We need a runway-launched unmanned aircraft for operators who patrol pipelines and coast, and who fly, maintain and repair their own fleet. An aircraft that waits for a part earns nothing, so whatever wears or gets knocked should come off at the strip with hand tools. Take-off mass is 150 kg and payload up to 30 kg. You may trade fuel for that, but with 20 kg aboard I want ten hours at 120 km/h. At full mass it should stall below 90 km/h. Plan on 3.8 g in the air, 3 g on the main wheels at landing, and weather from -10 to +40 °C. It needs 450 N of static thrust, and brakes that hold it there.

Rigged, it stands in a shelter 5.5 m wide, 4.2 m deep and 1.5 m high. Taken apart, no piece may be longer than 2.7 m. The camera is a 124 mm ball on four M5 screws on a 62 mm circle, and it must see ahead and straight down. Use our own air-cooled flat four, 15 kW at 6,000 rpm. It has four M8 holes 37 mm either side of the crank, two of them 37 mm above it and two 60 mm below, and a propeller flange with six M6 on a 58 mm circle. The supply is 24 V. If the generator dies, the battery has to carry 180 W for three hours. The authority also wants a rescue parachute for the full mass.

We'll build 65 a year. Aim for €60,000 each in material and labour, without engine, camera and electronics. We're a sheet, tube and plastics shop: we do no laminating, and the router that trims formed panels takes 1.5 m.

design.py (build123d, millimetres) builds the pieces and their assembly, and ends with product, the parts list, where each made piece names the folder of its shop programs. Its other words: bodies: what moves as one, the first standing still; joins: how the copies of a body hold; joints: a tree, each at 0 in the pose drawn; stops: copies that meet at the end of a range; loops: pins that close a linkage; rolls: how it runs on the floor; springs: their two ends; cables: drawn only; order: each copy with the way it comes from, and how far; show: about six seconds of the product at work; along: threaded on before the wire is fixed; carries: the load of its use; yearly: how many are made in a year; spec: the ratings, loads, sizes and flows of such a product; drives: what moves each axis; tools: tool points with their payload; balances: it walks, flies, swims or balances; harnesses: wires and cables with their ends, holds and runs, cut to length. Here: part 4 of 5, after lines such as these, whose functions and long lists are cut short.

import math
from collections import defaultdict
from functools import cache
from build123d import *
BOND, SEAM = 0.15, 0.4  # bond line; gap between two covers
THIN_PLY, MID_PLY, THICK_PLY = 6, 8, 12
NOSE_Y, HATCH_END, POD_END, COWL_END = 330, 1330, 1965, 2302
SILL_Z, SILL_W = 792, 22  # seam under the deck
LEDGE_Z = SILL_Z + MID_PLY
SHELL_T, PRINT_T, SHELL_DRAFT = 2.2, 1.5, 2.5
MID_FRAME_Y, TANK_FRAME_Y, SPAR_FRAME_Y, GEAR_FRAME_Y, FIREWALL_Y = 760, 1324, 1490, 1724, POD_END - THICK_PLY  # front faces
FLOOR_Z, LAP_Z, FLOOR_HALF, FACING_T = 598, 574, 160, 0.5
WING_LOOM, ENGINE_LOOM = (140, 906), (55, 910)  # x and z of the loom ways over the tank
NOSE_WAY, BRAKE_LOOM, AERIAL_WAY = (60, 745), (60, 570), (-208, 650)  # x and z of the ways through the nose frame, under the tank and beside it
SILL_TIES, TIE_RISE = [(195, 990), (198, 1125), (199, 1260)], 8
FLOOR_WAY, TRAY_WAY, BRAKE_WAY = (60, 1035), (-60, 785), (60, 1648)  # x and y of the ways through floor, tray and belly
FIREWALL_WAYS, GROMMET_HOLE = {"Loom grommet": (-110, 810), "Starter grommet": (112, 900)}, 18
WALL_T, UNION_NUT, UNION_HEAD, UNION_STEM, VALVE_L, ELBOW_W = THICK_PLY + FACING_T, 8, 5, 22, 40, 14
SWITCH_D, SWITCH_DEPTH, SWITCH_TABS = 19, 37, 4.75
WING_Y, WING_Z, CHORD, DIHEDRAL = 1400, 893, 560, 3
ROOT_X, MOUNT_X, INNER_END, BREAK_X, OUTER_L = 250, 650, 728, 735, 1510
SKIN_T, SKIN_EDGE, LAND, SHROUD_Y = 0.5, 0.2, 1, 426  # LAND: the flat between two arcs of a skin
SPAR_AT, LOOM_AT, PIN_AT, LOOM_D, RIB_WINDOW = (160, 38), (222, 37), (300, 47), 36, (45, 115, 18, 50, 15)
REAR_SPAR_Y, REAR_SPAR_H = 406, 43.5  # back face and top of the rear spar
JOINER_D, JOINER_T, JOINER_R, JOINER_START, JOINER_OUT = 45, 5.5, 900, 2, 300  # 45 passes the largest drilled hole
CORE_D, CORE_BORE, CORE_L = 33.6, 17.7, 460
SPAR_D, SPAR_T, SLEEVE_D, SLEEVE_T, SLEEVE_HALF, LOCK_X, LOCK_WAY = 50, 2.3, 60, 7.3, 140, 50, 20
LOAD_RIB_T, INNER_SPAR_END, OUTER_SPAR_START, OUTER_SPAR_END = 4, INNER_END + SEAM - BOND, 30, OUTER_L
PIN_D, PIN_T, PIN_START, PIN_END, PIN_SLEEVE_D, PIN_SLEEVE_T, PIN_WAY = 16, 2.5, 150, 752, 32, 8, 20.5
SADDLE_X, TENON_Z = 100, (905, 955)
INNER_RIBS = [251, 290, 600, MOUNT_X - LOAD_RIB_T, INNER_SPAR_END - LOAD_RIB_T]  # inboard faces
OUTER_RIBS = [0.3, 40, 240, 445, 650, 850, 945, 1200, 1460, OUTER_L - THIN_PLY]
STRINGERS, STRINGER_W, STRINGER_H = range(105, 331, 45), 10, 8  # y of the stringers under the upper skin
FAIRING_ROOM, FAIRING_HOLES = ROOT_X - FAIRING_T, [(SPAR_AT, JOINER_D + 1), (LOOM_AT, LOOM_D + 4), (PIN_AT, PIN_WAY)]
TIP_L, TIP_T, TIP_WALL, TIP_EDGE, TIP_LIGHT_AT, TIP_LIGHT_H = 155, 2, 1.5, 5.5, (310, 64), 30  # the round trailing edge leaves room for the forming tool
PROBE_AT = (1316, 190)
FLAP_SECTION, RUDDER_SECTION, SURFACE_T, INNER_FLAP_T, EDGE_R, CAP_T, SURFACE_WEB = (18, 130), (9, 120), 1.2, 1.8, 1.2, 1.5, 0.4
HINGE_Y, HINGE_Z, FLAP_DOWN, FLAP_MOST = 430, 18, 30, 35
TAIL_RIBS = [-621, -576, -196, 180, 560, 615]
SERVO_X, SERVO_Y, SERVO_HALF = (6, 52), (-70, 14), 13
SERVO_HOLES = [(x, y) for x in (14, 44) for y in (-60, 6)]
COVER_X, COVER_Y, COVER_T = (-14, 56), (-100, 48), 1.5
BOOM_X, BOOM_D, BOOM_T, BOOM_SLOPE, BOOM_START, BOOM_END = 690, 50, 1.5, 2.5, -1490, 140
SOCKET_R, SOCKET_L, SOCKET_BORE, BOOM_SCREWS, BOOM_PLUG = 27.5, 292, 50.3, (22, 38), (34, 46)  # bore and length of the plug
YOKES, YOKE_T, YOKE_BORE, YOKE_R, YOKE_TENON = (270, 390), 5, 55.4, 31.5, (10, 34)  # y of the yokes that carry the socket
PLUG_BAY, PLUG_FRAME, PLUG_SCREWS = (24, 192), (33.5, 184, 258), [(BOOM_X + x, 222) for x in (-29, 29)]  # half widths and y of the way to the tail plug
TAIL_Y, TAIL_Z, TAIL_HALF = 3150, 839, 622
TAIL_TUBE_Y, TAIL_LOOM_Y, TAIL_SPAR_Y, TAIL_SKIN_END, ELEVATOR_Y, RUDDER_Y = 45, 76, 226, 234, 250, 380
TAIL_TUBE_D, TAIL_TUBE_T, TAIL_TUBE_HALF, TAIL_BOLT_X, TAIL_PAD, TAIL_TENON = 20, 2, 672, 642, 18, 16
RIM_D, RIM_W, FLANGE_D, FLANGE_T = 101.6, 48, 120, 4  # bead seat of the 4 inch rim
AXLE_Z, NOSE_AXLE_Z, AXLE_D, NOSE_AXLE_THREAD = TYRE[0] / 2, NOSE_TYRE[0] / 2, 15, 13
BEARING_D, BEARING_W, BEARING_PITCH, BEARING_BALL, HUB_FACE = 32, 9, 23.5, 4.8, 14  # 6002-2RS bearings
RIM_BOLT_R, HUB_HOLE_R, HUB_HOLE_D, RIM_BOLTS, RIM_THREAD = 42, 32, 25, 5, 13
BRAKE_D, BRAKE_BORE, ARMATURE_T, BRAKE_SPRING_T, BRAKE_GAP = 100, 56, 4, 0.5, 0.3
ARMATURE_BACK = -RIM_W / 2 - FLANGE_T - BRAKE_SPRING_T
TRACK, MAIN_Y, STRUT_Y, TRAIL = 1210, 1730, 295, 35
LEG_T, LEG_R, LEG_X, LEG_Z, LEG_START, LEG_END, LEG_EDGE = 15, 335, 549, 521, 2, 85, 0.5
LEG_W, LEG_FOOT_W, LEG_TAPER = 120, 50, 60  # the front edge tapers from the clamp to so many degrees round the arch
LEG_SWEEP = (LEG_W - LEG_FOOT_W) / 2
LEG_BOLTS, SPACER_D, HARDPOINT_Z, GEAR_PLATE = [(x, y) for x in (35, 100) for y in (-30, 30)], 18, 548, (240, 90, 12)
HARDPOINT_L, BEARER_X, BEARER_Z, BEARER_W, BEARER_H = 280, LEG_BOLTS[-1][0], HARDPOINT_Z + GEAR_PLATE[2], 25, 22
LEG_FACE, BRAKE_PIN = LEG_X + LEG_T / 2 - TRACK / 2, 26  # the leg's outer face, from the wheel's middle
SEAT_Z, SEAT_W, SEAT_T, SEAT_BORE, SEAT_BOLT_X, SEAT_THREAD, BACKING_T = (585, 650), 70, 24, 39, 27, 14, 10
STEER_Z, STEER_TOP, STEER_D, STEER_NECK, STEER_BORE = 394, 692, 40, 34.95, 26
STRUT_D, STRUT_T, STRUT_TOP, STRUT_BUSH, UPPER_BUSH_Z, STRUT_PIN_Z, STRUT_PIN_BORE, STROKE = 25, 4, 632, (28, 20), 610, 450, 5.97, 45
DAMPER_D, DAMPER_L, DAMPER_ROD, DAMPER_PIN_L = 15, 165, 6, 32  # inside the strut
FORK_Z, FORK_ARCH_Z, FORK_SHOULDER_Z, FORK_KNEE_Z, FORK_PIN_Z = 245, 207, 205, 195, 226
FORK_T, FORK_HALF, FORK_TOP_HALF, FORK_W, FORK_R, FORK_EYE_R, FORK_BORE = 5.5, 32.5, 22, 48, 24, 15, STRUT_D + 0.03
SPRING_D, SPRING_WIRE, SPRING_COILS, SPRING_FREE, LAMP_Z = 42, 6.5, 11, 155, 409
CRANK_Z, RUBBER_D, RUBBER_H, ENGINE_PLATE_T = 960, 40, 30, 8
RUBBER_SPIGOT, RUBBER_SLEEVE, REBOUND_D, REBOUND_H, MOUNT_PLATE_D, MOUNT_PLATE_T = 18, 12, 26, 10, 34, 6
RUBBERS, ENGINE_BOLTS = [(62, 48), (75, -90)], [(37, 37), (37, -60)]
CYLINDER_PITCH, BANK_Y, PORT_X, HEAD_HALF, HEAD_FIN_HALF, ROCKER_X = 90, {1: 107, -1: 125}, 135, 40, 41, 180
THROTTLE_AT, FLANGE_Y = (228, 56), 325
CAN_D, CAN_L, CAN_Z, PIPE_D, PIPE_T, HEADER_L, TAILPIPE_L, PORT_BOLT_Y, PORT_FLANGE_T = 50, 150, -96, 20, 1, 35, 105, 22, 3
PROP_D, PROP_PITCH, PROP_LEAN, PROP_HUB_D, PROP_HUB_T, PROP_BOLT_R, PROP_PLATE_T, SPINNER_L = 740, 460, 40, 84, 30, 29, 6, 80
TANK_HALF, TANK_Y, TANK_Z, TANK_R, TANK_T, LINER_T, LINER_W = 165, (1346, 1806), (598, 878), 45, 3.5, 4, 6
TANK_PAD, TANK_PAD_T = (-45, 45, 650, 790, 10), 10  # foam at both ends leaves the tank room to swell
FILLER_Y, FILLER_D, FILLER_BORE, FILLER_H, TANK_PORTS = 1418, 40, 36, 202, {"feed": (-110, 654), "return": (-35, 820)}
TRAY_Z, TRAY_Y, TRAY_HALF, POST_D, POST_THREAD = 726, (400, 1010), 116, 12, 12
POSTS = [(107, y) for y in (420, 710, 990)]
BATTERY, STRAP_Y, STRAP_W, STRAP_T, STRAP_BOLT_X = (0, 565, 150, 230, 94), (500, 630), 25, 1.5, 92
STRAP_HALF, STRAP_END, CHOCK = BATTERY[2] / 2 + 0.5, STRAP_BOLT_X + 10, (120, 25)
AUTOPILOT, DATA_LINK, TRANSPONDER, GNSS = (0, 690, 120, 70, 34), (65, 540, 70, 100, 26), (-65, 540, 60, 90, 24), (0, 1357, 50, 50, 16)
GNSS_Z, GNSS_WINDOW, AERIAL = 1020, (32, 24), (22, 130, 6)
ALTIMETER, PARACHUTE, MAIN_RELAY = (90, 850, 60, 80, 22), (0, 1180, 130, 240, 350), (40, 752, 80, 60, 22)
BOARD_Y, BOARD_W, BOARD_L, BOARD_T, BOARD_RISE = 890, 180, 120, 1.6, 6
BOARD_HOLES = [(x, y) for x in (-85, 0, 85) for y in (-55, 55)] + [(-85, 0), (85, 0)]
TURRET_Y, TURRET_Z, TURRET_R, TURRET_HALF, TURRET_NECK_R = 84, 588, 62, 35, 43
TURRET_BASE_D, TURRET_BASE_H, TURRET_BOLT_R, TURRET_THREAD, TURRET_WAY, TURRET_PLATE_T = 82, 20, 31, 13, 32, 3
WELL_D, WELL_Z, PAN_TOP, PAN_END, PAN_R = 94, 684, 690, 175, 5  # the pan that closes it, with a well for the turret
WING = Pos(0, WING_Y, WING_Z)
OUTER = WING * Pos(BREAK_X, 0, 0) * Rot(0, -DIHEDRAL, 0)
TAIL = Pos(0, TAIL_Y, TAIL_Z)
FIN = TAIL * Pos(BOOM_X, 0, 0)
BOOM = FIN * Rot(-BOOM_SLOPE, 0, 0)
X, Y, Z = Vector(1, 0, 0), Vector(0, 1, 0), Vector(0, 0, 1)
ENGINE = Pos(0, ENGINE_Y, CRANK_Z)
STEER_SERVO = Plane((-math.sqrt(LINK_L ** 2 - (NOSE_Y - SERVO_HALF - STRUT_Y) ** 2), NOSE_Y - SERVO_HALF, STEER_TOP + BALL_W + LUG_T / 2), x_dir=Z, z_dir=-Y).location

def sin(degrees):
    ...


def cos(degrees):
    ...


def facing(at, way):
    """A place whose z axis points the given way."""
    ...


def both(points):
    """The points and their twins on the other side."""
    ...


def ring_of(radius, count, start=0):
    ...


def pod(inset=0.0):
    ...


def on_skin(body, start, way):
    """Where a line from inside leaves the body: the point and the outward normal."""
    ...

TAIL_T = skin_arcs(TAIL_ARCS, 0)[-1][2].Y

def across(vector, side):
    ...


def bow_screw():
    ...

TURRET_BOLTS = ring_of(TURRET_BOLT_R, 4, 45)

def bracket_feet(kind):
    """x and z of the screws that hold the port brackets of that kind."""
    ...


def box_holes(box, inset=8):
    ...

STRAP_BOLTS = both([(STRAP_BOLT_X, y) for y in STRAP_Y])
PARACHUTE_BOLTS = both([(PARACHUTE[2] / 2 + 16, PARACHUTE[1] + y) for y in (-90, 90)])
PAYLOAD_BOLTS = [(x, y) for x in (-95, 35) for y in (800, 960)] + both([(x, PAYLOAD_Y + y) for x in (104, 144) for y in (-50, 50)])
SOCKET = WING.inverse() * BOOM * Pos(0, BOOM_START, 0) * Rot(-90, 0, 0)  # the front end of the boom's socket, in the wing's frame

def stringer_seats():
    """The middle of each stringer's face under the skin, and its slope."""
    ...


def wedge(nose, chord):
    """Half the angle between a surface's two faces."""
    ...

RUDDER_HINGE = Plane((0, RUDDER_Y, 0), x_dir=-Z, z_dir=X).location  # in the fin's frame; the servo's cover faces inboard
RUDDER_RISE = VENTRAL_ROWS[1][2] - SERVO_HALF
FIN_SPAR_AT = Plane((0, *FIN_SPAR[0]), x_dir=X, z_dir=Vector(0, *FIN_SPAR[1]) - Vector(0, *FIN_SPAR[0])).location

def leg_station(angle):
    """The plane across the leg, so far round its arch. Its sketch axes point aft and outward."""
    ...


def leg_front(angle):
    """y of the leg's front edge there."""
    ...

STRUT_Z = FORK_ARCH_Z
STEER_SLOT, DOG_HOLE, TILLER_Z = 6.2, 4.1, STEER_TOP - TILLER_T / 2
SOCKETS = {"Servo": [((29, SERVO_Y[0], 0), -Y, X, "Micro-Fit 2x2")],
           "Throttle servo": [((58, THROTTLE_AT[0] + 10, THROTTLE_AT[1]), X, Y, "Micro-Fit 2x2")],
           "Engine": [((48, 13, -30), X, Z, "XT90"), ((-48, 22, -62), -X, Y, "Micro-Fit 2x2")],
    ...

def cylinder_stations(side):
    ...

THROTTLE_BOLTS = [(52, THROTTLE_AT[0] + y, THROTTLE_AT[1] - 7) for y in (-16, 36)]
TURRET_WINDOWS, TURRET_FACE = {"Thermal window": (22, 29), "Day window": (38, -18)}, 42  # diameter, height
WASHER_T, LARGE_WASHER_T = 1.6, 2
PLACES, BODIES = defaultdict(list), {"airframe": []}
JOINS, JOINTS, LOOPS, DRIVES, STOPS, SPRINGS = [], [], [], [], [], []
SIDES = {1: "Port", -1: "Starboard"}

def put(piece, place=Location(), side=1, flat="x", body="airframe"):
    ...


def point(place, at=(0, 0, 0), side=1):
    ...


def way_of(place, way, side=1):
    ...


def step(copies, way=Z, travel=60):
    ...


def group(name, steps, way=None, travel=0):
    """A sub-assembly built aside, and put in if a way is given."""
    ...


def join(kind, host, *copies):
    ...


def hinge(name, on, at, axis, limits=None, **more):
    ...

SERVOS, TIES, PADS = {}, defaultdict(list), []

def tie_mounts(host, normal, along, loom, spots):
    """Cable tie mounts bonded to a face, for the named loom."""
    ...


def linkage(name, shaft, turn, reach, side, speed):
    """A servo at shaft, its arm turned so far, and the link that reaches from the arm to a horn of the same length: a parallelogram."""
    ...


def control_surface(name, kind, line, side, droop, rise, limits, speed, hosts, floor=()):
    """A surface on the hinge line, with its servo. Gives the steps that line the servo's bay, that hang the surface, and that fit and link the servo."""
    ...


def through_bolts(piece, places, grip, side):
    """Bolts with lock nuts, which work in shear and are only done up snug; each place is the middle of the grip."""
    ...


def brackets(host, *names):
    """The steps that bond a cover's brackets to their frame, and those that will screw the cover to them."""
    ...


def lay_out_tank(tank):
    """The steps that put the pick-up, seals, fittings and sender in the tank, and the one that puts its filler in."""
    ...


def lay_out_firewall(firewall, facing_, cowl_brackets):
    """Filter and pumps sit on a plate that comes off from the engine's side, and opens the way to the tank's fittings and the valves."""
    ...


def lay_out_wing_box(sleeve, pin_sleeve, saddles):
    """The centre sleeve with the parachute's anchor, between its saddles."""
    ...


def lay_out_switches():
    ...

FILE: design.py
def lay_out_pod():
    """The bonded pod. Gives its steps, and the screws of hatch and cowl."""
    keel, nose, mid, bulkhead, spar, gear, firewall, facing_, floor, tank, shelf, deck = (put(name) for name in (
        "Keel", "Nose frame", "Mid frame", "Tank frame", "Spar frame", "Gear frame", "Firewall", "Firewall facing", "Floor", "Fuel tank", "Antenna shelf", "Deck"))
    shells, rear_shells = ([put(f"{hand} {piece}") for hand in SIDES.values()] for piece in ("shell", "rear shell"))
    sills, ledges = ({side: put(piece, Pos(0, 0, z - MID_PLY / 2), side, "z") for side in SIDES} for piece, z in (("Sill", SILL_Z), ("Ledge", LEDGE_Z)))
    pan, bow, seal, (at, way) = put("Chin pan"), put("Bow block"), put("Hatch seal"), bow_screw()
    bow_nut = put("Heat-set insert", facing(at - way * (SHELL_T + SEAM), way))
    pads, stop = [put("Tank pad", Pos(0, y, 0)) for y in (TANK_Y[0] - TANK_PAD_T, TANK_Y[1])], put("Tank stop", Pos(0, TANK_Y[1] + TANK_PAD_T, 0))
    liners = [put("Tank liner", Pos(0, y + (THICK_PLY - LINER_W) / 2, 0)) for y in (SPAR_FRAME_Y, GEAR_FRAME_Y)]
    saddles = [put("Wing saddle", Pos(SADDLE_X, 0, 0), side) for side in SIDES]
    sleeve = put("Centre sleeve", WING * Plane((-SLEEVE_HALF, *SPAR_AT), x_dir=Y, z_dir=X).location)
    pin_sleeve = put("Pin sleeve", WING * facing((BOND - FAIRING_ROOM, *PIN_AT), X))
    hardpoint = put("Gear hardpoint", Pos(0, MAIN_Y, HARDPOINT_Z))
    bearers = [put("Gear bearer", Pos(BEARER_X, MAIN_Y, BEARER_Z + BEARER_H / 2), side) for side in SIDES]
    fairings = [put(f"{SIDES[side]} root fairing", WING) for side in SIDES]
    # The data link's aerial stands in the nose, the satellite antenna under the deck, and the transponder's aerial behind the tank
    aerials = [put("Aerial", Plane(at, x_dir=row, z_dir=way).location) for at, row, way in (((105, NOSE_Y + THICK_PLY, 778), X, Y), ((-THICK_PLY / 2, 1850, 595), -Y, -X))]
    antenna, backing, spill = put("Satellite antenna", Pos(*GNSS[:2], GNSS_Z)), put("Seat backing"), put("Filler grommet")
    plumbed, filler = lay_out_tank(tank)
    frames = [nose, mid, bulkhead, spar, gear, firewall]
    join("glue", keel, *frames, floor, hardpoint)
    for side, shell, rear_shell, saddle, fairing, bearer in zip(SIDES, shells, rear_shells, saddles, fairings, bearers):
        join("glue", bearer, hardpoint, spar, gear)
        join("glue", shell, keel, sills[side], ledges[side], pan, bow, seal, *frames[:3])  # elastic adhesive wherever a plastic shell is bonded; epoxy on wood and metal
        join("glue", rear_shell, keel, sills[side], *frames[2:])
        join("glue", sills[side], *frames)
        join("glue", ledges[side], sills[side], deck, *frames)
        join("glue", saddle, spar, gear, sleeve, pin_sleeve)
        join("glue", fairing, deck, pin_sleeve)
    join("glue", deck, *frames[2:])
    join("glue", floor, nose, mid, bulkhead)
    JOINS.extend([a, b, "glue"] for a, b in ((hardpoint, gear), (facing_, firewall), (liners[0], spar), (liners[1], gear), (backing, nose), (pads[0], bulkhead),
                                             (pads[1], stop), (stop, keel), (shelf, bulkhead), (antenna, shelf), (aerials[0], nose), (aerials[1], keel)))
    join("press", bow, bow_nut)  # melted in with a hot iron
    (middle, side_screws), (rear, rear_screws) = brackets(mid, "Hatch side bracket"), brackets(bulkhead, "Hatch rear bracket")
    middle.append(step([put("Frame screw, thread lock", facing((x, MID_FRAME_Y, z), -Y)) for x, z in both(bracket_feet("Hatch side"))], -Y))
    rear.append(step([put("Frame screw, thread lock", facing((x, TANK_FRAME_Y + THICK_PLY, z), Y)) for x, z in both(bracket_feet("Hatch rear"))], Y))
    cowl_brackets, cowl_screws = brackets(facing_, "Cowl top bracket", "Cowl cheek bracket", "Cowl side bracket")
    under = FLOOR_Z - MID_PLY
    potted = [put("Insert M5", Pos(x, y, FLOOR_Z)) for x, y in STRAP_BOLTS + PARACHUTE_BOLTS + PAYLOAD_BOLTS]
    potted += [put("Insert M4", Pos(x, y, FLOOR_Z)) for x, y in box_holes(ALTIMETER) + box_holes(MAIN_RELAY)]
    join("glue", floor, *potted)
    chocks = [put("Battery chock", Pos(0, BATTERY[1] + end * (BATTERY[3] + CHOCK[1] + SEAM) / 2, FLOOR_Z)) for end in (-1, 1)]
    join("glue", floor, *chocks)
    deck_boards = [step(floor), step(potted), step(chocks), tie_mounts(floor, -Z, Y, "floor", both([(BRAKE_LOOM[0], y, under) for y in (1075, 1285)])),
                   step([put("Tray post", Pos(x, y, FLOOR_Z)) for x, y in both(POSTS)]),
                   step([put("Long screw, thread lock", facing((x, y, under), -Z)) for x, y in both(POSTS)], -Z)]
    bay = [*plumbed, step(liners[0], -Y, 200), step(liners[1], Y, 120),
           *group("wing box", lay_out_wing_box(sleeve, pin_sleeve, saddles), Z, 100), step(spar, -Y, 200), step(gear, Y, 120)]
    steps = [step(keel), step(hardpoint, -Z), step(stop, -Y), step(pads[1], -Y), step(aerials[1], -X), *group("tank bay", bay, Z, 250), step(bearers, -Y, 300),
             *group("bulkhead", [step(bulkhead), step(pads[0], Y), step(shelf, Y), step(antenna, -Y, 70)], Z, 600), step(mid, Z),
             *group("floor", deck_boards), {"put": ["@floor"], "path": [[0, 0, 20], [0, NOSE_Y - TANK_FRAME_Y, 0]]},
             *group("front frame", [step(nose), step(backing, Y), tie_mounts(nose, -Y, Z, "lamp", [(55, NOSE_Y, 620)])], -Y, 60),
             *group("firewall", lay_out_firewall(firewall, facing_, cowl_brackets), Y, 60), step(aerials[0], Y), *rear,
             *[s for side, hand in SIDES.items() for s in
               group(f"{hand.lower()} longeron", [step(sills[side]), step(ledges[side])], X * side, 100)], *middle,
             *[tie_mounts(sills[side], -Z, Y, name, [(side * x, y, SILL_Z - MID_PLY) for x, y in SILL_TIES]) for side, name in ((1, "starter"), (-1, "engine"))],
             *[tie_mounts(ledges[side], Z, Y, hand, [(side * x, y, LEDGE_Z) for x, y in SILL_TIES]) for side, hand in SIDES.items()],
             *group("port shell", [step(shells[0]), *lay_out_switches()], X, 260), step(pan, -X, 140),
             *group("bow", [step(bow), step(bow_nut, way, 12)], -X, 30), step(shells[1], -X, 260),
             step(rear_shells[0], X, 260), step(rear_shells[1], -X, 260), step(seal, Z, 120),
             filler, step(deck, Z, 320), step(spill, Z, 20), step(put("Filler cap", Pos(0, FILLER_Y, TANK_Z[1] + FILLER_H))), *PADS,
             step(pin_sleeve, X, 520), step(fairings[0], X, 160), step(fairings[1], -X, 160)]
    return steps, [*side_screws, *rear_screws, step(put("Hatch shear screw, self-locking", facing(at, way)), way, 15)], cowl_screws


def lay_out_equipment():
    tray, board = put("Tray"), put("Power board", Pos(0, BOARD_Y, TRAY_Z + BOARD_RISE))
    boxes = {"Autopilot": AUTOPILOT, "Data link": DATA_LINK, "Transponder": TRANSPONDER}
    on_floor = {"Radio altimeter": ALTIMETER, "Main relay": MAIN_RELAY}
    spots = [Pos(x, BOARD_Y + y, TRAY_Z) for x, y in BOARD_HOLES]
    potted = [put("Insert M3", at) for at in spots]
    join("glue", tray, *potted)
    loaded = [step(tray), step(potted), tie_mounts(tray, Z, Y, "nose", [(83, 775, TRAY_Z), (106, 625, TRAY_Z), (105, 460, TRAY_Z)]),
              tie_mounts(tray, Z, Y, "brakes", [(30, 995, TRAY_Z)]), tie_mounts(tray, Z, Y, "stop", [(90, 995, TRAY_Z)]),
              step([put(name, Pos(*box[:2], TRAY_Z)) for name, box in boxes.items()]),
              step([put("Equipment screw, thread lock", facing((x, y, TRAY_Z - THIN_PLY), -Z)) for box in boxes.values() for x, y in box_holes(box)], -Z),
              step([put("Board spacer", at) for at in spots]), step(board), step([put("Board screw, thread lock", at * Pos(0, 0, BOARD_RISE + BOARD_T)) for at in spots])]
    return [step(put("Battery", Pos(*BATTERY[:2], FLOOR_Z)), Z, 400), step([put("Battery strap", Pos(0, y, FLOOR_Z)) for y in STRAP_Y], Z, 400),
            step(put("Parachute", Pos(*PARACHUTE[:2], FLOOR_Z)), Z, 500), step([put(name, Pos(*box[:2], FLOOR_Z)) for name, box in on_floor.items()], Z, 400),
            step([put("Case screw, thread lock", Pos(x, y, FLOOR_Z + box[4])) for box in on_floor.values() for x, y in box_holes(box)], Z, 40),
            step([put("Short screw, thread lock", Pos(x, y, FLOOR_Z + t)) for spots, t in ((STRAP_BOLTS, STRAP_T), (PARACHUTE_BOLTS, 3)) for x, y in spots], Z, 20),
            *group("tray", loaded, Z, 300), step([put("Long screw, thread lock", Pos(x, y, TRAY_Z)) for x, y in both(POSTS)], Z, 20)]


def wheel(name, at, side, carrier, shoe, magnet=None):
    """A wheel on its bearings, with an armature if it faces a brake magnet; z of its place points outboard."""
    out, back, inboard = way_of(at, Z, side), way_of(at, -Z, side), -RIM_W / 2
    on = lambda piece, z, body=name: put(piece, at * Pos(0, 0, z), side, "y", body)
    hub = on("Wheel hub", 0)
    races = [[on("Bearing outer ring", z), on("Bearing inner ring", z, carrier)] for z in (inboard, HUB_FACE - BEARING_W)]
    join("press", hub, races[0][0], races[1][0])
    steps = [step(hub), step(races[0], back, 20), step(on("Bearing spacer", inboard + BEARING_W, carrier), out), step(races[1], out, 30),
             step(on(shoe, 0), back, 80), step(on("Rim flange", inboard - FLANGE_T), back, 30)]
    hinge(name, carrier, point(at, side=side), X)
    if magnet:
        brake = name + " brake"
        armature, spring = on("Brake armature", ARMATURE_BACK - ARMATURE_T, brake), on("Brake spring", ARMATURE_BACK)
        screwed, riveted = (point(at, (*spot, ARMATURE_BACK + BRAKE_SPRING_T / 2), side) for spot in ((RIM_BOLT_R + 3, 0), (-RIM_BOLT_R - 2, 0)))
        JOINTS.append({"name": brake, "type": "slide", "on": name, "moves": brake, "at": point(at, (0, 0, ARMATURE_BACK), side), "axis": back, "range": [0, BRAKE_GAP]})
        STOPS.extend({"joint": brake, "at": end, "between": [armature, other]} for end, other in ((0, spring), (BRAKE_GAP, magnet)))
        SPRINGS.append({"copy": spring, "from": [name, screwed], "to": [brake, riveted]})
        steps.append(step([armature, spring], back, 30))
    head = ARMATURE_BACK if magnet else inboard - FLANGE_T
    screws = [put("Long screw, thread lock" if magnet else "Short screw, thread lock", at * facing((x, y, head), -Z), side, body=name) for x, y in ring_of(RIM_BOLT_R, RIM_BOLTS)]
    return steps + [step(screws, back, 25)]


def axle_nut(at, z, way, side):
    seat = at * facing((0, 0, z), way)
    return [step(put(piece, seat * Pos(0, 0, lift), side), way_of(at, way, side), 25) for piece, lift in (("Axle washer", 0), ("Axle nut", 2))]


MAIN_WHEEL = Plane((TRACK / 2, MAIN_Y + LEG_SWEEP, AXLE_Z), x_dir=Y, z_dir=X).location


def lay_out_main_gear():
    under = LEG_Z - LEG_T / 2 - GEAR_PLATE[2]
    steps = [step([put("Leg spacer", Pos(x, MAIN_Y + y, LEG_Z + LEG_T / 2)) for x, y in both(LEG_BOLTS)], -Z, 30),
             step([put(f"{hand} main leg", Pos(0, MAIN_Y, 0), side, "y") for side, hand in SIDES.items()], -Z), step(put("Leg clamp", Pos(0, MAIN_Y, under)), -Z),
             step([put("Washer M8", facing((x, MAIN_Y + y, under), -Z)) for x, y in both(LEG_BOLTS)], -Z, 15),
             *[step([put(bolt, facing((x, MAIN_Y + y, under - WASHER_T), -Z)) for x, y in both(spots)], -Z, 80)
               for bolt, spots in (("Inner leg bolt, thread lock", LEG_BOLTS[:2]), ("Outer leg bolt, thread lock", LEG_BOLTS[2:]))]]
    for side in SIDES:
        name = SIDES[side].lower() + " wheel"
        magnet = put(f"{SIDES[side]} brake magnet", MAIN_WHEEL * Pos(0, 0, LEG_FACE), side)
        steps += [step(magnet, X * side, 30), step(put("Stub axle", MAIN_WHEEL, side), X * side), *axle_nut(MAIN_WHEEL, LEG_FACE - LEG_T, -Z, side),
                  *group(name, wheel(name, MAIN_WHEEL, side, "airframe", "Tyre", magnet), X * side, 90), *axle_nut(MAIN_WHEEL, HUB_FACE, Z, side)]
    return steps


def lowered(*copies, below=0):
    """The step that lowers them through the hatch, and sets them against the nose frame; some then go up into their place."""
    return {"put": list(copies), "path": [[0, 0, -below]] * bool(below) + [[0, -35, 0], [0, 0, 300]]}


def lay_out_nose_gear():
    leg, axle = Pos(0, STRUT_Y, 0), Plane((0, STRUT_Y + TRAIL, NOSE_AXLE_Z), x_dir=Y, z_dir=X).location
    on = lambda piece, z, body, way=Z: put(piece, leg * (Pos(0, 0, z) if way == Z else facing((0, 0, z), way)), body=body)
    seats = [on("Steering seat", z, "airframe") for z in SEAT_Z]
    bushes = [on("Steering bush", SEAT_Z[0], "airframe"), on("Steering bush", SEAT_Z[1] + SEAT_T, "airframe", -Z)]
    tube_, tiller, lamp = on("Steering tube", 0, "steering"), on("Tiller", TILLER_Z, "steering"), on("Landing light", LAMP_Z, "steering")
    lens = on("Landing light lens", LAMP_Z, "steering", -Y)
    liners = [on("Strut bush", z, "steering") for z in (STEER_Z, UPPER_BUSH_Z)]
    grub = put("Tiller set screw, thread lock", leg * facing((0, STEER_NECK / 2, TILLER_Z), Y), body="steering")
    strut, spring = on("Nose strut", STRUT_Z, "nose leg"), on("Nose spring", FORK_Z, "nose leg")
    fork = on("Nose fork", 0, "nose leg")
    pin, fork_pin = (put("Strut pin", leg * facing((0, -STEER_D / 2, z), Y), body="nose leg") for z in (STRUT_PIN_Z, FORK_PIN_Z))
    damper = [on("Nose damper", STRUT_PIN_Z, "nose leg"), on("Nose damper rod", TILLER_Z, "steering")]
    top_pin = put("Damper pin", leg * facing((-DAMPER_PIN_L / 2, 0, TILLER_Z), X), body="steering")
    JOINS.extend([[bushes[0], seats[0], "press"], [bushes[1], seats[1], "press"], [pin, strut, "press"], [lamp, tube_, "clamp"]])
    join("glue", lamp, lens)  # sealed in by the lamp's maker
    join("glue", fork, strut)  # retaining compound
    join("press", fork_pin, fork, strut)
    join("press", tube_, *liners, top_pin)
    hinge("steering", "airframe", [0, STRUT_Y, SEAT_Z[1]], Z, (-30, 30))
    JOINTS.append({"name": "nose spring", "type": "slide", "on": "steering", "moves": "nose leg", "at": [0, STRUT_Y, STRUT_PIN_Z], "axis": list(Z), "range": [0, STROKE]})
    STOPS.extend({"joint": "nose spring", "at": end, "between": [pin, tube_]} for end in (0, STROKE))
    SPRINGS.append({"copy": spring, "from": ["nose leg", [0, STRUT_Y, FORK_Z]], "to": ["steering", [0, STRUT_Y, STEER_Z]]})
    servo, (*linked, under_arm, over_tiller) = linkage("steering", STEER_SERVO, 180, (STEER_SERVO.position.X, NOSE_Y - SERVO_HALF - STRUT_Y), 1, 90)
    spots = [facing((x, NOSE_Y + THICK_PLY + BACKING_T, z + SEAT_T / 2), Y) for x in (SEAT_BOLT_X, -SEAT_BOLT_X) for z in SEAT_Z]
    seated = [s for k, way in enumerate((-Z, Z)) for s in [*group("bushed " + seats[k], [step(seats[k]), step(bushes[k], way)]), lowered("@bushed " + seats[k])]]
    built = [step(tube_), step(liners[0], -Z, 30), step(liners[1], Z, 90), step([lamp, lens], -Z),
             *group("strut", [step(fork), step(strut, Z, 50), step(fork_pin, Y, 50), step(spring, Z, 480)], -Z, 320),
             step(damper, Z, 260), step(pin, Y, 50), step(top_pin, X, 50)]
    spacers = [put("Short axle spacer", axle * Pos(0, 0, -FORK_HALF), body="nose leg"), put("Long axle spacer", axle * Pos(0, 0, HUB_FACE), body="nose leg")]
    axled = [step(spacers[0], -X), step(spacers[1], X), step(put("Nose axle", axle * Pos(0, 0, -FORK_HALF), body="nose leg"), X, 80)]
    return [*seated, step([put("Seat bolt, thread lock", at) for at in spots], Y, 30), *group("nose gear", built, -Z, 170), step(tiller, Z, 220), step(grub, Y, 50),
            lowered(*servo), step([put("Frame screw, thread lock", STEER_SERVO * facing((x, y, -SERVO_HALF - THICK_PLY), -Z)) for x, y in SERVO_HOLES], Y, 25),
            *linked, lowered(*under_arm["put"], below=under_arm["travel"]), over_tiller,
            *group("nose wheel", wheel("nose wheel", axle, 1, "nose leg", "Nose tyre") + axled, -Z, 150),
            *[step(put("Axle screw, thread lock", axle * facing(way * (FORK_HALF + FORK_T), way), body="nose leg"), way_of(axle, way), 25) for way in (Z, -Z)]]


def lay_out_turret():
    centre = Pos(0, TURRET_Y, TURRET_Z)
    base, yoke, ball = put("Turret base", centre), put("Turret yoke", centre, body="turret pan"), put("Turret ball", centre, body="turret tilt")
    turret = [base, yoke, ball] + [put(name, centre, body="turret tilt") for name in TURRET_WINDOWS]
    join("glue", ball, *turret[3:])  # sealed in by the gimbal's maker
    hinge("turret pan", "airframe", point(centre), Z)
    hinge("turret tilt", "turret pan", point(centre), X, (-30, 90))
    DRIVES.extend({"joint": name, "by": pair, "rated": 1, "peak": 2, "speed": 90, "brake": False} for name, pair in (("turret pan", [base, yoke]), ("turret tilt", [yoke, ball])))
    plate = Pos(0, TURRET_Y, WELL_Z + SHELL_T)
    return [step(put("Turret plate", plate)), step(turret, -Z, 120), step([put("Turret screw, lock patch", plate * Pos(x, y, TURRET_PLATE_T)) for x, y in TURRET_BOLTS])]


def lay_out_engine(cowl_screws):
    prop, throttle = ENGINE * Pos(0, FLANGE_Y, 0) * Rot(0, 90 - PROP_LEAN, 0) * Rot(-90, 0, 0), ENGINE * Pos(0, *THROTTLE_AT)
    spun = lambda piece, x=0, y=0, z=0: put(piece, prop * Pos(x, y, z), body="propeller")
    engine, crank = put("Engine", ENGINE), spun("Crankshaft")
    unit = [engine, crank, put("Throttle butterfly", throttle, body="throttle")]
    unit += [put(piece, ENGINE * Pos(0, y, 0), side, "y") for piece in ("Engine cylinder", "Rocker cover") for side in SIDES for y in cylinder_stations(side)]
    servo = [put("Throttle servo", ENGINE), put("Throttle servo shaft", throttle, body="throttle")]
    hinge("propeller", "airframe", point(prop), -Y)  # clockwise from behind, so that its right-handed blades push forward
    hinge("throttle", "airframe", point(throttle), X, (0, 80))
    DRIVES.append({"joint": "propeller", "by": [engine, crank], "rated": 24, "peak": 27, "speed": 36000, "brake": False})
    DRIVES.append({"joint": "throttle", "by": servo, "rated": 1, "peak": 2, "speed": 150, "brake": False})
    built = [step(unit), step(put("Engine frame", ENGINE), -Y),
             step([put("Engine bolt, thread lock", ENGINE * facing((x, -ENGINE_PLATE_T, z), -Y)) for x, z in both(ENGINE_BOLTS)], -Y, 30),
             step(servo, X, 40), step([put("Throttle screw, thread lock", ENGINE * Pos(*at)) for at in THROTTLE_BOLTS], Z, 15)]
    for side in SIDES:
        bank, under = ENGINE * Pos(PORT_X, BANK_Y[side], 0), -HEAD_HALF - PORT_FLANGE_T
        along = lambda piece, y: put(piece, bank * Plane((0, y, CAN_Z), x_dir=-X, z_dir=Y).location, side)
        ports = [bank * Pos(0, k * CYLINDER_PITCH / 2, under) for k in (-1, 1)]
        can, front, back = along("Silencer can", -CAN_L / 2), along("Silencer front", -CAN_L / 2 - PIPE_T), along("Silencer back", CAN_L / 2)
        tailpipe = along("Tailpipe", CAN_L / 2 - 8)
        headers, flanges = [put("Exhaust header", at * Pos(0, 0, 2 - HEADER_L), side) for at in ports], [put("Exhaust flange", at, side) for at in ports]
        shield = put("Heat shield", bank * Plane((0, 0, CAN_Z), x_dir=(cos(35), 0, sin(35)), z_dir=Y).location, side, "z")
        join("weld", shield, front, back)
        join("weld", can, front, back, *headers)  # TIG
        JOINS.extend([a, b, "weld"] for a, b in [(tailpipe, back), *zip(headers, flanges)])
        welded = [step(can), step(front, -Y), step(back, Y), step(tailpipe, Y), step(headers), step(flanges), step(shield, -Y, CAN_L + 10)]
        built += group(SIDES[side].lower() + " exhaust", welded, -Z, 60)
        built.append(step([put("Exhaust bolt, lock wire", at * facing((0, y, 0), -Z), side) for at in ports for y in (PORT_BOLT_Y, -PORT_BOLT_Y)], -Z, 14))
    face = PROP_HUB_T + PROP_PLATE_T
    bolted = [{"put": [put(piece, ENGINE * facing((x, y, z), Y), side) for side in SIDES], "path": [[0, 25 - y, 0], [0, 0, math.copysign(60, z)]]}
              for piece, y in (("Rebound cushion", 0), ("Large washer", REBOUND_H), ("Lock nut M8", REBOUND_H + LARGE_WASHER_T)) for x, z in RUBBERS]
    cowls = []
    for side, hand in SIDES.items():
        cowl, guide = put(f"{hand} cowl"), put(f"{hand} baffle")
        join("glue", cowl, guide)  # heat-resistant epoxy, with a fillet on both faces
        cowls += group(f"{hand.lower()} cowl", [step(cowl), step(guide, -X * side, 230)], X * side, 260)
    return [*group("engine", built, Y, 80), *bolted,
            *cowls, *cowl_screws, step(spun("Propeller", z=PROP_HUB_T / 2), Y),
            step(spun("Propeller plate", z=PROP_HUB_T), Y), step([spun("Propeller bolt, thread lock", x, y, face) for x, y in ring_of(PROP_BOLT_R, 6)], Y),
            step(spun("Spinner", z=face), Y), step(spun("Spinner screw, thread lock", z=face + 55), Y, 90)]


# The flaps stand lowered, and their range counts from there. At neutral a surface's underside continues the wing's.
FLAP_RANGE, DROOP = (FLAP_DOWN - FLAP_MOST, FLAP_DOWN), wedge(*FLAP_SECTION)


def panel_frame(place, side, spar, spar_at, rear, rear_y, kinds, stations):
    """Ribs threaded on a spar tube, with the rear spar behind them. Gives the steps, the tube, the rear spar and the ribs."""
    tube_, web = put(spar, place * Plane(spar_at, x_dir=Y, z_dir=X).location, side), put(rear, place * Pos(0, rear_y - THIN_PLY / 2, 0), side, "y")
    ribs = [put(rib, place * Pos(x + (LOAD_RIB_T if rib == "Load rib" else THIN_PLY) / 2, 0, 0), side) for rib, x in zip(kinds, stations)]
    join("glue", tube_, *[copy for copy, x in zip(ribs, stations) if x >= spar_at[0]])
    join("glue", web, *ribs)
    threaded = [step(copy, way_of(place, X, side), stations[-1] - x + 150) for copy, x in zip(ribs, stations)]
    return [step(tube_), *threaded, step(web, Y)], tube_, web, ribs


def stringers(piece, place, side, hosts):
    """The steps that bond a panel's stringers into the notches of its ribs."""
    seats = [place * Pos(0, y, z) * Rot(slope, 0, 0) * Pos(0, 0, -STRINGER_H / 2) for y, z, slope in stringer_seats()]
    strips = [put(piece, seat, side, "y") for seat in seats]
    for host in hosts:
        join("glue", host, *strips)
    return [step(strip, way_of(seat, Z, side), 20) for strip, seat in zip(strips, seats)]


def skinned(skin, lining):
    """A skin gets its frames, is sprung open, goes on from the front clear of the adhesive, and is then closed on the ribs under vacuum."""
    return group("lined " + skin, [step(skin), *lining], -Y, CHORD)


def lay_out_inner_wing(side):
    hand, out, aft = SIDES[side], X * side, way_of(BOOM, Y)
    steps, spar, web, ribs = panel_frame(WING, side, "Inner spar", (INNER_RIBS[0], *SPAR_AT), "Inner rear spar", REAR_SPAR_Y,
                                         ["Load rib", "Wing rib", "Wing rib", "Load rib"], INNER_RIBS)
    skin, fairing, end = (put(f"{hand} {name}", WING) for name in ("inner wing skin", "boom fairing", "end rib"))
    pin, last = put("Rear pin", WING * facing((PIN_START, *PIN_AT), X), side), put("Load rib", WING * Pos(INNER_RIBS[-1] + LOAD_RIB_T / 2, 0, 0), side)
    socket, frame = put("Boom socket", WING * SOCKET, side), put("Plug frame", WING * Pos(BOOM_X, 0, SKIN_T), side)
    yokes = [put(f"{name} boom yoke", WING * Pos(0, y, 0), side, "y") for name, y in zip(("Front", "Rear"), YOKES)]
    join("glue", skin, web, frame, last, *ribs)
    join("glue", socket, fairing, *yokes)
    join("glue", last, spar, end, *yokes)  # epoxy on metal, elastic adhesive on the nylon end rib
    join("glue", ribs[-1], *yokes)
    join("glue", pin, end, ribs[0], ribs[-1], last)
    lined, hung, driven = control_surface(f"{hand.lower()} inner flap", "Inner flap", WING * Pos(0, HINGE_Y, HINGE_Z), side, DROOP + FLAP_DOWN,
                                          HINGE_Z - SERVO_HALF, FLAP_RANGE, 30, [web, *ribs[1:3]], [skin])
    mount = [step(socket), step(yokes[1], aft, SOCKET_L), step(yokes[0], way_of(BOOM, -Y), 20), step(fairing, aft, SOCKET_L)]
    steps += [*group(f"{hand.lower()} boom mount", mount, out, 90), step(last, out), step(pin, out, 620), *stringers("Inner stringer", WING, side, [skin, *ribs[1:3]]),
              *skinned(skin, [*lined, step(frame, Y, 250)]), step(end, out), *hung, *driven]
    return group(f"{hand.lower()} inner wing", steps, out, 130)


def lay_out_outer_wing(side):
    hand, out, line = SIDES[side], way_of(OUTER, X, side), OUTER * Pos(0, HINGE_Y, HINGE_Z)
    steps, spar, web, ribs = panel_frame(OUTER, side, "Outer spar", (OUTER_SPAR_START, *SPAR_AT), "Outer rear spar", REAR_SPAR_Y,
                                         ["Wing rib"] * len(OUTER_RIBS), OUTER_RIBS)
    skin = put(f"{hand} outer wing skin", OUTER, side)
    upper, lower, tip_rib, plate = (put(piece, OUTER * Pos(OUTER_L + x, 0, 0), side) for piece, x in (
        (f"{hand} upper wing tip", BOND), (f"{hand} lower wing tip", BOND), ("Tip rib", THIN_PLY / 2), ("Tip plate", 2 * BOND + TIP_L - TIP_T / 2)))
    joiner, light = put("Wing joiner", WING * Pos(0, *SPAR_AT), side, "y"), put(f"{hand} tip light", OUTER * Pos(OUTER_L + 2 * BOND + TIP_L, *TIP_LIGHT_AT), side, "y")
    core = put("Joiner core", WING * Pos(0, *SPAR_AT), side, "y")
    probe = [put("Air probe", OUTER * Pos(*PROBE_AT))] if side > 0 else []
    join("glue", skin, web, *ribs, *probe)  # probe and tip light are bedded in sealant, which is cut to change them
    join("glue", upper, tip_rib, plate, lower)
    join("glue", lower, tip_rib, plate)
    JOINS.extend([a, b, "glue"] for a, b in ((joiner, spar), (core, joiner), (tip_rib, ribs[-1]), (light, plate)))
    rise = HINGE_Z - SERVO_HALF
    flap = control_surface(f"{hand.lower()} outer flap", "Outer flap", line, side, DROOP + FLAP_DOWN, rise, FLAP_RANGE, 30, [web, *ribs[1:6:2]], [skin])
    aileron = control_surface(f"{hand.lower()} aileron", "Aileron", line, side, DROOP, rise, (-15, 20), 150, [web, *ribs[6:9]], [skin])
    steps += [step(joiner, way_of(OUTER, -X, side), JOINER_OUT + 20), step(core, -X * side, CORE_L + 10),
              *stringers("Outer stringer", OUTER, side, [skin, *ribs]), *skinned(skin, flap[0] + aileron[0]),
              step(tip_rib, out), step(upper, way_of(OUTER, Z, side), 80), step(lower, way_of(OUTER, -Z, side), 80), step(plate, out, 10), step(light, out, 20),
              *[step(copy, way_of(OUTER, -Z), 25) for copy in probe], *flap[1], *aileron[1], *flap[2], *aileron[2]]
    bolt = put("Wing bolt, lock patch", WING * Pos(LOCK_X, SPAR_AT[0], SPAR_AT[1] + SLEEVE_D / 2), side)
    plug = put("Deck plug", facing(*on_skin(pod(), (LOCK_X, WING_Y + SPAR_AT[0], WING_Z), Z)), side)
    join("press", "Deck-1", plug)
    return [*group(f"{hand.lower()} outer wing", steps, X * side, BREAK_X + 30), step(bolt, Z, 190), step(plug, Z, 15)]


def lay_out_tail():
    steps, _, web, ribs = panel_frame(TAIL, 1, "Tailplane spar", (-TAIL_TUBE_HALF, TAIL_TUBE_Y, 0), "Tailplane rear spar", TAIL_SPAR_Y,
                                      ["Tailplane rib"] * len(TAIL_RIBS), TAIL_RIBS)
    skin, aft, bolts = put("Tailplane skin", TAIL), way_of(BOOM, Y), []
    join("glue", skin, web, *ribs)
    lined, hung, servos = control_surface("elevator", "Elevator", TAIL * Pos(0, ELEVATOR_Y, 0), 1, 0, TAIL_T / 2 - SERVO_HALF, (-20, 25), 150, [web, *ribs[1:5]], [skin])
    steps += [*skinned(skin, lined), *hung]
    for side, hand in SIDES.items():
        start, under = WING * SOCKET, way_of(BOOM, -Z)
        fitting, lower, post = (put(piece, FIN, side) for piece in (f"{hand} tail fitting", f"{hand} lower fin", "Fin post"))
        fin_spar, skins = put("Fin spar", FIN * FIN_SPAR_AT, side), [put(f"{face} fin skin", FIN, side) for face in SIDES.values()]
        boom, plug = put("Boom", start, side), put("Boom plug", start, side)
        join("glue", fitting, post, lower, boom)
        join("glue", skins[0], fitting, post, fin_spar, skins[1])
        join("glue", skins[1], fitting, post, fin_spar)
        join("glue", boom, plug)
        lined, hung, driven = control_surface(f"{hand.lower()} rudder", "Rudder", FIN * RUDDER_HINGE, side, 0, RUDDER_RISE, (-25, 25), 150,
                                              [post, post, fitting, lower], [lower])
        fin = group(f"{hand.lower()} fin", [step(skins[0]), step([post, fin_spar], -X), step(skins[1], -X)], Z, 60)
        built = [step(boom), step(plug, way_of(BOOM, -Y)), step(fitting, aft, 180), step(lower, -Z), *lined, *fin, *hung]
        steps += group(f"{hand.lower()} boom", built, X * side, 60) + through_bolts("Tail bolt", [TAIL * Pos(TAIL_BOLT_X, TAIL_TUBE_Y, 0)], 2 * TAIL_PAD, side)
        bolts += [step([put("Boom screw, lock patch", start * facing((0, SOCKET_R, z), Y), side) for z in BOOM_SCREWS], under, 20),
                  step(put("Boom nose", WING * Pos(BOOM_X, 0, 0), side), under, 30),
                  step([put("Cover screw, lock patch", WING * facing((x, y, -COVER_T), -Z), side) for x, y in PLUG_SCREWS], -Z, 12)]
        servos += driven
    return [*group("tail", steps + servos, aft, SOCKET_L + 20), *bolts]


def lay_out():
    steps, hatch_screws, cowl_screws = lay_out_pod()
    steps += lay_out_main_gear() + lay_out_nose_gear() + lay_out_equipment() + lay_out_engine(cowl_screws) + lay_out_turret()
    steps += [s for side in SIDES for s in lay_out_inner_wing(side)] + lay_out_tail() + [s for side in SIDES for s in lay_out_outer_wing(side)]
    return steps + [step(put("Hatch"), Z, 320), *hatch_screws]


ORDER = lay_out()


# ---------------------------------------------------------------- Wiring
# Supply: the battery (25.2 V) and the engine's starter-generator (28 V) meet in the main relay, which the master switch opens (Battery, Starter, Master lead).
# The starter takes 50 A for seconds, behind the relay's 60 A fuse. The Bus lead feeds the power board, behind its 20 A fuse; 7.5 A in cruise.
# Fused branches on the power board, each with the loads on it, their input and their loom:
#   +AVIONICS 5 A        autopilot (Autopilot and Data lead), and through it data link, transponder, altimeter and antenna, each on a lead of its own
#   +P_WING, +S_WING 4 A   aileron servo (pulse line, own driver and encoder); to port also the air probe (CAN bus AIR): pod, inner and outer loom
#   +P_FLAP, +S_FLAP 4 A   both flap servos of a side (pulse lines): pod, inner and outer loom
#   +P_TAIL, +S_TAIL, +PITCH 4 A   the rudder servos and the elevator servo (pulse lines): pod, inner and tail loom
#   +STEER 4 A, +PAYLOAD 4 A   steering servo (pulse line); turret (CAN bus TURRET, video pair to the data link): Nose loom
#   +ENGINE 5 A          through the stop switch (Stop lead) to +IGN, and on through three fuses of 2 A into the Engine loom:
#                        +ECU injection, ignition (CAN bus ECU) and fuel valve; +PUMP main pump; +STANDBY standby pump on Q4
#   +THROTTLE 2 A, +GAUGE 1 A   throttle servo (pulse line); level sender (analogue line): Engine loom
#   +LIGHTS 2 A          position lights on Q1 (wing looms), landing light on Q2 (Nose loom)
#   +BRAKES 3 A          both brake magnets on Q3: Brake loom
#   +CHUTE 3 A           parachute release on Q5, through the arming switch, which when safe breaks the supply and shorts the igniter: Parachute lead

def feed(branch):
    """A branch's supply and its own return."""
    return ["+" + branch, "GND/" + branch]


def pair(name):
    """The two cores of a screened, twisted data pair."""
    return [name + "_H", name + "_L"]


def tail_pins(s):
    return [*feed(s + "_TAIL"), s + "_RUDDER"] + [*feed("PITCH"), "ELEVATOR"] * (s == "P")


def outer_pins(s):
    return [*feed(s + "_WING"), *feed(s + "_FLAP"), s + "_AILERON", s + "_OUTER", "+LIGHTS", "NAV_SW"] + pair("AIR") * (s == "P")


def root_pins(s):
    return [*outer_pins(s), s + "_INNER", *tail_pins(s)]


CAN_BUSES, SWITCHED = ["AIR", "ECU", "TURRET"], ["NAV", "LANDING", "BRAKE", "STANDBY", "CHUTE"]
PULSES = [f"{s}_{name}" for s in "PS" for name in ("AILERON", "OUTER", "INNER", "RUDDER")] + ["ELEVATOR", "STEERING", "THROTTLE"]
# Sockets on the power board: x and y of the middle, and the net on each pin. No two take the same plug.
BOARD_SOCKETS = {"J1": (-60, -43, ["GND", "+BUS"]),
                 "J2": (-24, -42, [*[core for bus in CAN_BUSES for core in pair(bus)], "LEVEL"]),
                 "J3": (10, -42, [*feed("AVIONICS"), *PULSES, *[name + "_ON" for name in SWITCHED], "BUS_SENSE", "IGN_SENSE"]),
                 "J4": (63, 42, root_pins("P")),
                 "J5": (-63, 42, root_pins("S")),
                 "J6": (-22, 42, [*feed("ECU"), *pair("ECU"), *feed("THROTTLE"), "THROTTLE", "STANDBY_SW", "+ECU/valve", "GND/VALVE", *feed("PUMP"),
                                  "+STANDBY", *feed("GAUGE"), "LEVEL"]),
                 "J7": (74, 14, ["+ENGINE", None, None, "+IGN", None, None]),
                 "J8": (26, 42, ["+BRAKES/port", "+BRAKES/starboard", "BRAKE_SW/port", "BRAKE_SW/starboard"]),
                 "J9": (9, 42, ["+CHUTE", "CHUTE_SW"]),
                 "J10": (64, -42, [*feed("STEER"), "STEERING", *feed("PAYLOAD"), *pair("TURRET"), "+LIGHTS", "LANDING_SW"])}
AMPS = {"BATTERY": 25, "STARTER": 25, "BUS": 15, "AVIONICS": 2.1, "PAYLOAD": 1.5, "ENGINE": 3, "IGN": 3, "LINK": 1.1, "GAUGE": 0.1}  # 0.9 on other branches


def on_board(reference, pins=None):
    return {"board": "Power board-1", "ref": reference, "after": "@tray"}, pins or BOARD_SOCKETS[reference][2]

def on_unit(copy, pins, k=0, unit=None, hand=1, **more):
    """The k-th socket of a bought unit."""
    piece, number = copy.rsplit("-", 1)
    place, (*vectors, plug) = PLACES[piece][int(number) - 1], SOCKETS[unit or piece][k]
    at, out, row = (across(Vector(v), hand) for v in vectors)
    return {"on": copy, "by": plug, "at": point(place, at), "out": way_of(place, out), "row": way_of(place, row), **more}, pins


def on_servo(name, branch, pulse):
    return on_unit(SERVOS[name], [*feed(branch), pulse], keyed="label")


def field_joint(at, out, side, pins, mate):
    """One half of a latching plug pair, where the airframe comes apart."""
    return {"by": f"Micro-Fit 2x{(len(pins) + 1) // 2}", "at": point(WING, at, side), "out": way_of(WING, out, side),
            "row": list(Y if out.X else X), "mates": mate}, pins


def tie(host, at, along, place=Location(), side=1):
    return {"tie": host, **breakout(at, along, place, side)}


def tape(host, at, along, place=Location(), side=1):
    return {"by": "tape", "on": host, **breakout(at, along, place, side)}


def ties(*looms):
    return {f"t{k}": hold for k, hold in enumerate([hold for name in looms for hold in TIES[name]], 1)}


def breakout(at, along, place=Location(), side=1):
    return {"at": point(place, at, side), "along": way_of(place, along, side)}


def conductor(net):
    """Size, colour and steady current of the wire for a net."""
    amps = AMPS.get(net[4:] if net.startswith("GND") else net.strip("+").split("/")[0], 0.9)
    colour = "red" if net[0] == "+" else "black" if net.startswith("GND") else "blue" if "_SW" in net else None
    if not colour:
        return ["AWG24 PTFE white", 0.02]
    return [f"{'AWG10 silicone' if amps > 20 else 'AWG12 silicone' if amps > 5 else 'AWG22 PTFE'} {colour}", amps]


def loom(name, after, ends, holds, runs, cover="braid"):
    """A harness in which each net goes on from one end that has it to the next."""
    wires, cables = [], []
    pin = lambda key, net: str(ends[key][1].index(net) + 1)
    for net in dict.fromkeys(net for _, pins in ends.values() for net in pins if net):
        chain = [key for key, (_, pins) in ends.items() if net in pins]
        for a, b in zip(chain, chain[1:]):
            if net.endswith("_H"):
                cores = [[core, pin(a, core), pin(b, core), colour, 0.02] for core, colour in zip(pair(net[:-2]), ("yellow", "green"))]
                cables.append({"kind": "2x0.14 screened twisted pair, PTFE, 120 ohm", "d": 2.8, "from": a, "to": b, "cores": cores})
            elif not net.endswith("_L"):
                wires.append([net.split("/")[0], f"{a}.{pin(a, net)}", f"{b}.{pin(b, net)}", *conductor(net)])
    return {"name": name, "after": after, "ends": {key: end for key, (end, _) in ends.items()}, "holds": holds,
            "runs": [{"via": run, "cover": cover} if cover else run for run in runs], "wires": wires, "cables": cables}


OPEN_POD = "Hatch seal-1"  # the last copy before the deck goes on


def wing_looms(side):
    hand, n = SIDES[side], 1 if side > 0 else 2
    s, low, spar, boom, plug = hand[0], hand.lower(), f"Outer spar-{n}", f"Boom-{n}", f"Boom plug-{n}"
    root, outer, tail = (ROOT_X - 5, *LOOM_AT), (BREAK_X - 3, *LOOM_AT), (BOOM_X, 238, 12)
    behind_spar, (way_x, way_z) = (SPAR_AT[0] + SPAR_D / 2 + 3, SPAR_AT[1]), WING_LOOM
    via = lambda place, *spots: [point(place, at, side) for at in spots]
    ribs = lambda place, *stations: via(place, *[(x + THIN_PLY / 2, *LOOM_AT) for x in stations])
    ways = via(Location(), *[(way_x, y + THICK_PLY / 2, way_z) for y in (TANK_FRAME_Y, SPAR_FRAME_Y)])

    pod_loom = loom(f"{hand} pod loom", OPEN_POD,
                    {"board": on_board("J4" if side > 0 else "J5"),
                     "root": field_joint(root, -X, side, root_pins(s), f"{hand} inner loom.root")},
                    {**ties(hand), "sleeve": tape("Centre sleeve-1", (way_x - 8, SPAR_AT[0], SPAR_AT[1] - SLEEVE_D / 2 - 3), Y, WING, side)},
                    [["board", 190, "t1", 140, "t2", 140, "t3", 400, *ways, "sleeve", 170, "root"]])
    inner_loom = loom(f"{hand} inner loom", f"Rear pin-{n}",
                      {"root": field_joint(root, X, side, root_pins(s), f"{hand} pod loom.root"),
                       "flap": on_servo(low + " inner flap", s + "_FLAP", s + "_INNER"),
                       "tail": field_joint(tail, -Y, side, tail_pins(s), f"{hand} tail loom.boom"),
                       "outer": field_joint(outer, -X, side, outer_pins(s), f"{hand} outer loom.root")},
                      {"t1": tape(f"Inner spar-{n}", (385, *behind_spar), X, WING, side), "t2": tape(f"Inner spar-{n}", (525, *behind_spar), X, WING, side),
                       "y": breakout((MOUNT_X - 15, *LOOM_AT), X, WING, side)},
                      [["root", 150, *ribs(WING, INNER_RIBS[1]), "t1", 145, "t2", 120, *ribs(WING, INNER_RIBS[2]), "y", 100, "outer"],
                       ["t1", 140, "flap"], ["y", 85, "tail"]])
    probe = {"probe": on_unit("Air probe-1", [*feed("P_WING"), *pair("AIR")])} if side > 0 else {}
    outer_loom = loom(f"{hand} outer loom", f"Wing joiner-{n}",
                      {"root": field_joint(outer, X, side, outer_pins(s), f"{hand} inner loom.outer"),
                       "flap": on_servo(low + " outer flap", s + "_FLAP", s + "_OUTER"), "aileron": on_servo(low + " aileron", s + "_WING", s + "_AILERON"),
                       "light": on_unit(f"{hand} tip light-1", ["+LIGHTS", "NAV_SW"], unit="Tip light"), **probe},
                      {f"t{k}": tape(spar, (x, *behind_spar), X, OUTER, side) for k, x in enumerate((145, 345, 560, 750, 1040, 1270, 1390), 1)},
                      [["root", 190, *ribs(OUTER, OUTER_RIBS[1]), "t1", 220, *ribs(OUTER, OUTER_RIBS[2]), "t2", 235, *ribs(OUTER, OUTER_RIBS[3]), "t3",
                        210, *ribs(OUTER, OUTER_RIBS[4]), "t4", 315, *ribs(OUTER, *OUTER_RIBS[5:7]), "t5", 255, *ribs(OUTER, OUTER_RIBS[7]), "t6",
                        125, "t7", 330, *ribs(OUTER, *OUTER_RIBS[8:]), "light"],
                       ["t3", 140, "flap"], ["t5", 155, "aileron"], *[["t6", 88, key] for key in probe]])
    elevator = {"elevator": on_servo("elevator", "PITCH", "ELEVATOR")} if side > 0 else {}
    wall = 2 + BOOM_T - BOOM_D / 2
    tail_loom = loom(f"{hand} tail loom", plug,
                     {"boom": field_joint(tail, Y, side, tail_pins(s), f"{hand} inner loom.tail"),
                      "rudder": on_servo(low + " rudder", s + "_TAIL", s + "_RUDDER"), **elevator},
                     {"g1": tape(plug, (2.5 - BOOM_PLUG[0] / 2, BOOM_START + 12, 0), Y, BOOM, side), "g2": tape(boom, (wall, BOOM_END - 8, 0), Y, BOOM, side)},
                     [["boom", 40, "g1", 1628, *via(BOOM, (-8, TAIL_TUBE_Y, 0)), "g2", 160, "rudder"],
                      *[["g2", 345, *via(TAIL, (BOOM_X - 30, 170, -3), (BOOM_X - 48, 130, 0), *[(x, TAIL_LOOM_Y, 0) for x in (TAIL_HALF, TAIL_RIBS[4])]), key]
                        for key in elevator]])
    return [pod_loom, inner_loom, outer_loom, tail_loom]


def through_firewall(grommet_name):
    x, z = FIREWALL_WAYS[grommet_name]
    return {"by": grommet_name + "-1", **breakout((x, FIREWALL_Y + WALL_T / 2, z), Y)}


def over_tank(side):
    """The ways through the three frames over the tank."""
    return [[side * ENGINE_LOOM[0], y + THICK_PLY / 2, ENGINE_LOOM[1]] for y in (TANK_FRAME_Y, SPAR_FRAME_Y, GEAR_FRAME_Y)]


def engine_loom():
    """Behind the firewall the housings go on after the wires are threaded through the grommet."""
    (x, z), ways, pipe, threaded = FIREWALL_WAYS["Loom grommet"], over_tank(-1), THROTTLE_AT[1] + 13, {"fitted_in_place": True}
    late, pump = {"after": "@engine", **threaded}, {"keyed": "lead length", **threaded}
    return loom("Engine loom", OPEN_POD,
                {"board": on_board("J6"), "ignition": on_unit("Engine-1", [*feed("ECU"), *pair("ECU")], 1, **late),
                 "pump": on_unit("Fuel pump-1", feed("PUMP"), **pump), "standby": on_unit("Fuel pump-2", ["+STANDBY", "STANDBY_SW"], **pump),
                 "valve": on_unit("Fuel valve-1", ["+ECU/valve", "GND/VALVE"]), "sender": on_unit("Level sender-1", [*feed("GAUGE"), "LEVEL"]),
                 "throttle": on_unit("Throttle servo-1", [*feed("THROTTLE"), "THROTTLE"], **late)},
                {**ties("engine"), "sleeve": tape("Centre sleeve-1", (-70, SPAR_AT[0], SPAR_AT[1] - SLEEVE_D / 2 - 4), Y, WING),
                 "x": breakout((x, FIREWALL_Y - 45, z), Y), "wall": through_firewall("Loom grommet"), "y": breakout((x, POD_END + 25, z), Y),
                 **{f"e{k}": {**tape("Engine-1", (80, y, pipe), Y, ENGINE), "after": "@engine"} for k, y in enumerate(cylinder_stations(1), 1)}},
                [["board", 240, "t1", 140, "t2", 140, "t3", 505, [-165, 1285, 775], [-110, 1305, 880], *ways[:2], "sleeve", 405, ways[2],
                  "x", 53, "wall", 33, "y", 125, "ignition"],
                 ["x", 140, "valve"], ["x", 195, "sender"], ["y", 190, [-50, 2035, 735], "pump"], ["y", 155, [-50, 2035, 785], "standby"],
                 ["y", 415, [-100, 2020, 900], [-88, 2020, 1000], [-60, 2020, 1030], [0, 2025, 1030], "e1", 95, "e2", 110, "throttle"]])


def starter_lead():
    ways, pins = over_tank(1), feed("STARTER")[::-1]
    return loom("Starter lead", OPEN_POD,
                {"relay": on_unit("Main relay-1", pins, 1, after="Main relay-1", keyed="gender"), "engine": on_unit("Engine-1", pins, after="@engine", fitted_in_place=True)},
                {**ties("starter"), "sleeve": tape("Centre sleeve-1", (70, SPAR_AT[0], SPAR_AT[1] - SLEEVE_D / 2 - 6), Y, WING), "wall": through_firewall("Starter grommet")},
                [["relay", 345, [150, 850, 700], "t1", 140, "t2", 140, "t3", 495, [165, 1290, 775], [110, 1305, 880], *ways[:2], "sleeve", 425, ways[2], "wall", 95, "engine"]])


def nose_loom():
    video, back = pair("VIDEO"), STRUT_Y + STEER_D / 2 + 2
    return loom("Nose loom", "@nose gear",
                {"board": on_board("J10"), "steering": on_servo("steering", "STEER", "STEERING"), "turret": on_unit("Turret base-1", [*feed("PAYLOAD"), *pair("TURRET"), *video]),
                 "link": on_unit("Data link-1", video, 1, after="@tray"), "lamp": on_unit("Landing light-1", ["+LIGHTS", "LANDING_SW"])},
                {**ties("nose", "lamp"), "y": breakout((NOSE_WAY[0], NOSE_Y + 20, NOSE_WAY[1]), Y),
                 "leg": tie("Steering tube-1", (0, back, 520), Z)},
                [["board", 115, "t1", 155, "t2", 170, "t3", 130, "y", 365, [40, 200, 770], "turret"], ["y", 130, "steering"], ["y", 137, "link"],
                 ["y", 160, [58, 315, 730], "t4", 140, [25, 324, 574], [2, 322, 552], "leg", 125, [27, STRUT_Y, 480], "lamp"]])


def brake_loom():
    ends, holds, runs = {"board": on_board("J8")}, {"t": TIES["brakes"][0], "y": breakout((15, FLOOR_WAY[1], 690), Z)}, [["board", 90, "t", 70, "y"]]
    for n, (side, hand) in enumerate(SIDES.items()):
        key, leg, late = hand.lower(), f"{hand} main leg-1", {"after": f"Stub axle-{n + 1}"}
        ends[key] = on_unit(f"{hand} brake magnet-1", [f"+BRAKES/{key}", f"BRAKE_SW/{key}"], unit="Brake magnet", hand=side, **late)
        holds.update({f"{key} floor {k}": TIES["floor"][2 * k + n] for k in (0, 1)})
        holds[f"{key} root"] = {**tape(leg, (GEAR_PLATE[0] / 2 - 10, MAIN_Y - LEG_W / 2 - 2, LEG_Z), X, side=side), **late}
        for angle in range(0, 91, 15):
            here = leg_station(angle)
            along = (here.z_dir * LEG_R * math.radians(1) + Y * (leg_front(angle + 1) - leg_front(angle))).normalized()
            holds[f"{key} leg {angle}"] = {**tape(leg, here.origin + Y * (MAIN_Y + leg_front(angle) - 2.3), along, side=side), **late}
        ways = [[side * BRAKE_LOOM[0], y + THICK_PLY / 2, BRAKE_LOOM[1]] for y in (TANK_FRAME_Y, SPAR_FRAME_Y)]
        runs.append(["y", 175, [side * FLOOR_WAY[0], FLOOR_WAY[1], FLOOR_Z], f"{key} floor 0", 215, f"{key} floor 1", 470, *ways,
                     *[[side * BRAKE_WAY[0], BRAKE_WAY[1], z] for z in (548, 530)], f"{key} root", 107, f"{key} leg 0",
                     *[item for angle in range(15, 91, 15) for item in (90, f"{key} leg {angle}")], 75, key])
    return loom("Brake loom", "@floor", ends, holds, runs)


def on_switch(name, pins):
    """The solder tabs of a panel switch."""
    switch = PLACES[name][0]
    return {"on": name + "-1", "by": "solder", "at": point(switch, (SWITCH_TABS * (3 - len(pins)) / 2, 0, -SWITCH_DEPTH)), "out": way_of(switch, -Z),
            "row": way_of(switch, X), "pitch": SWITCH_TABS}, pins
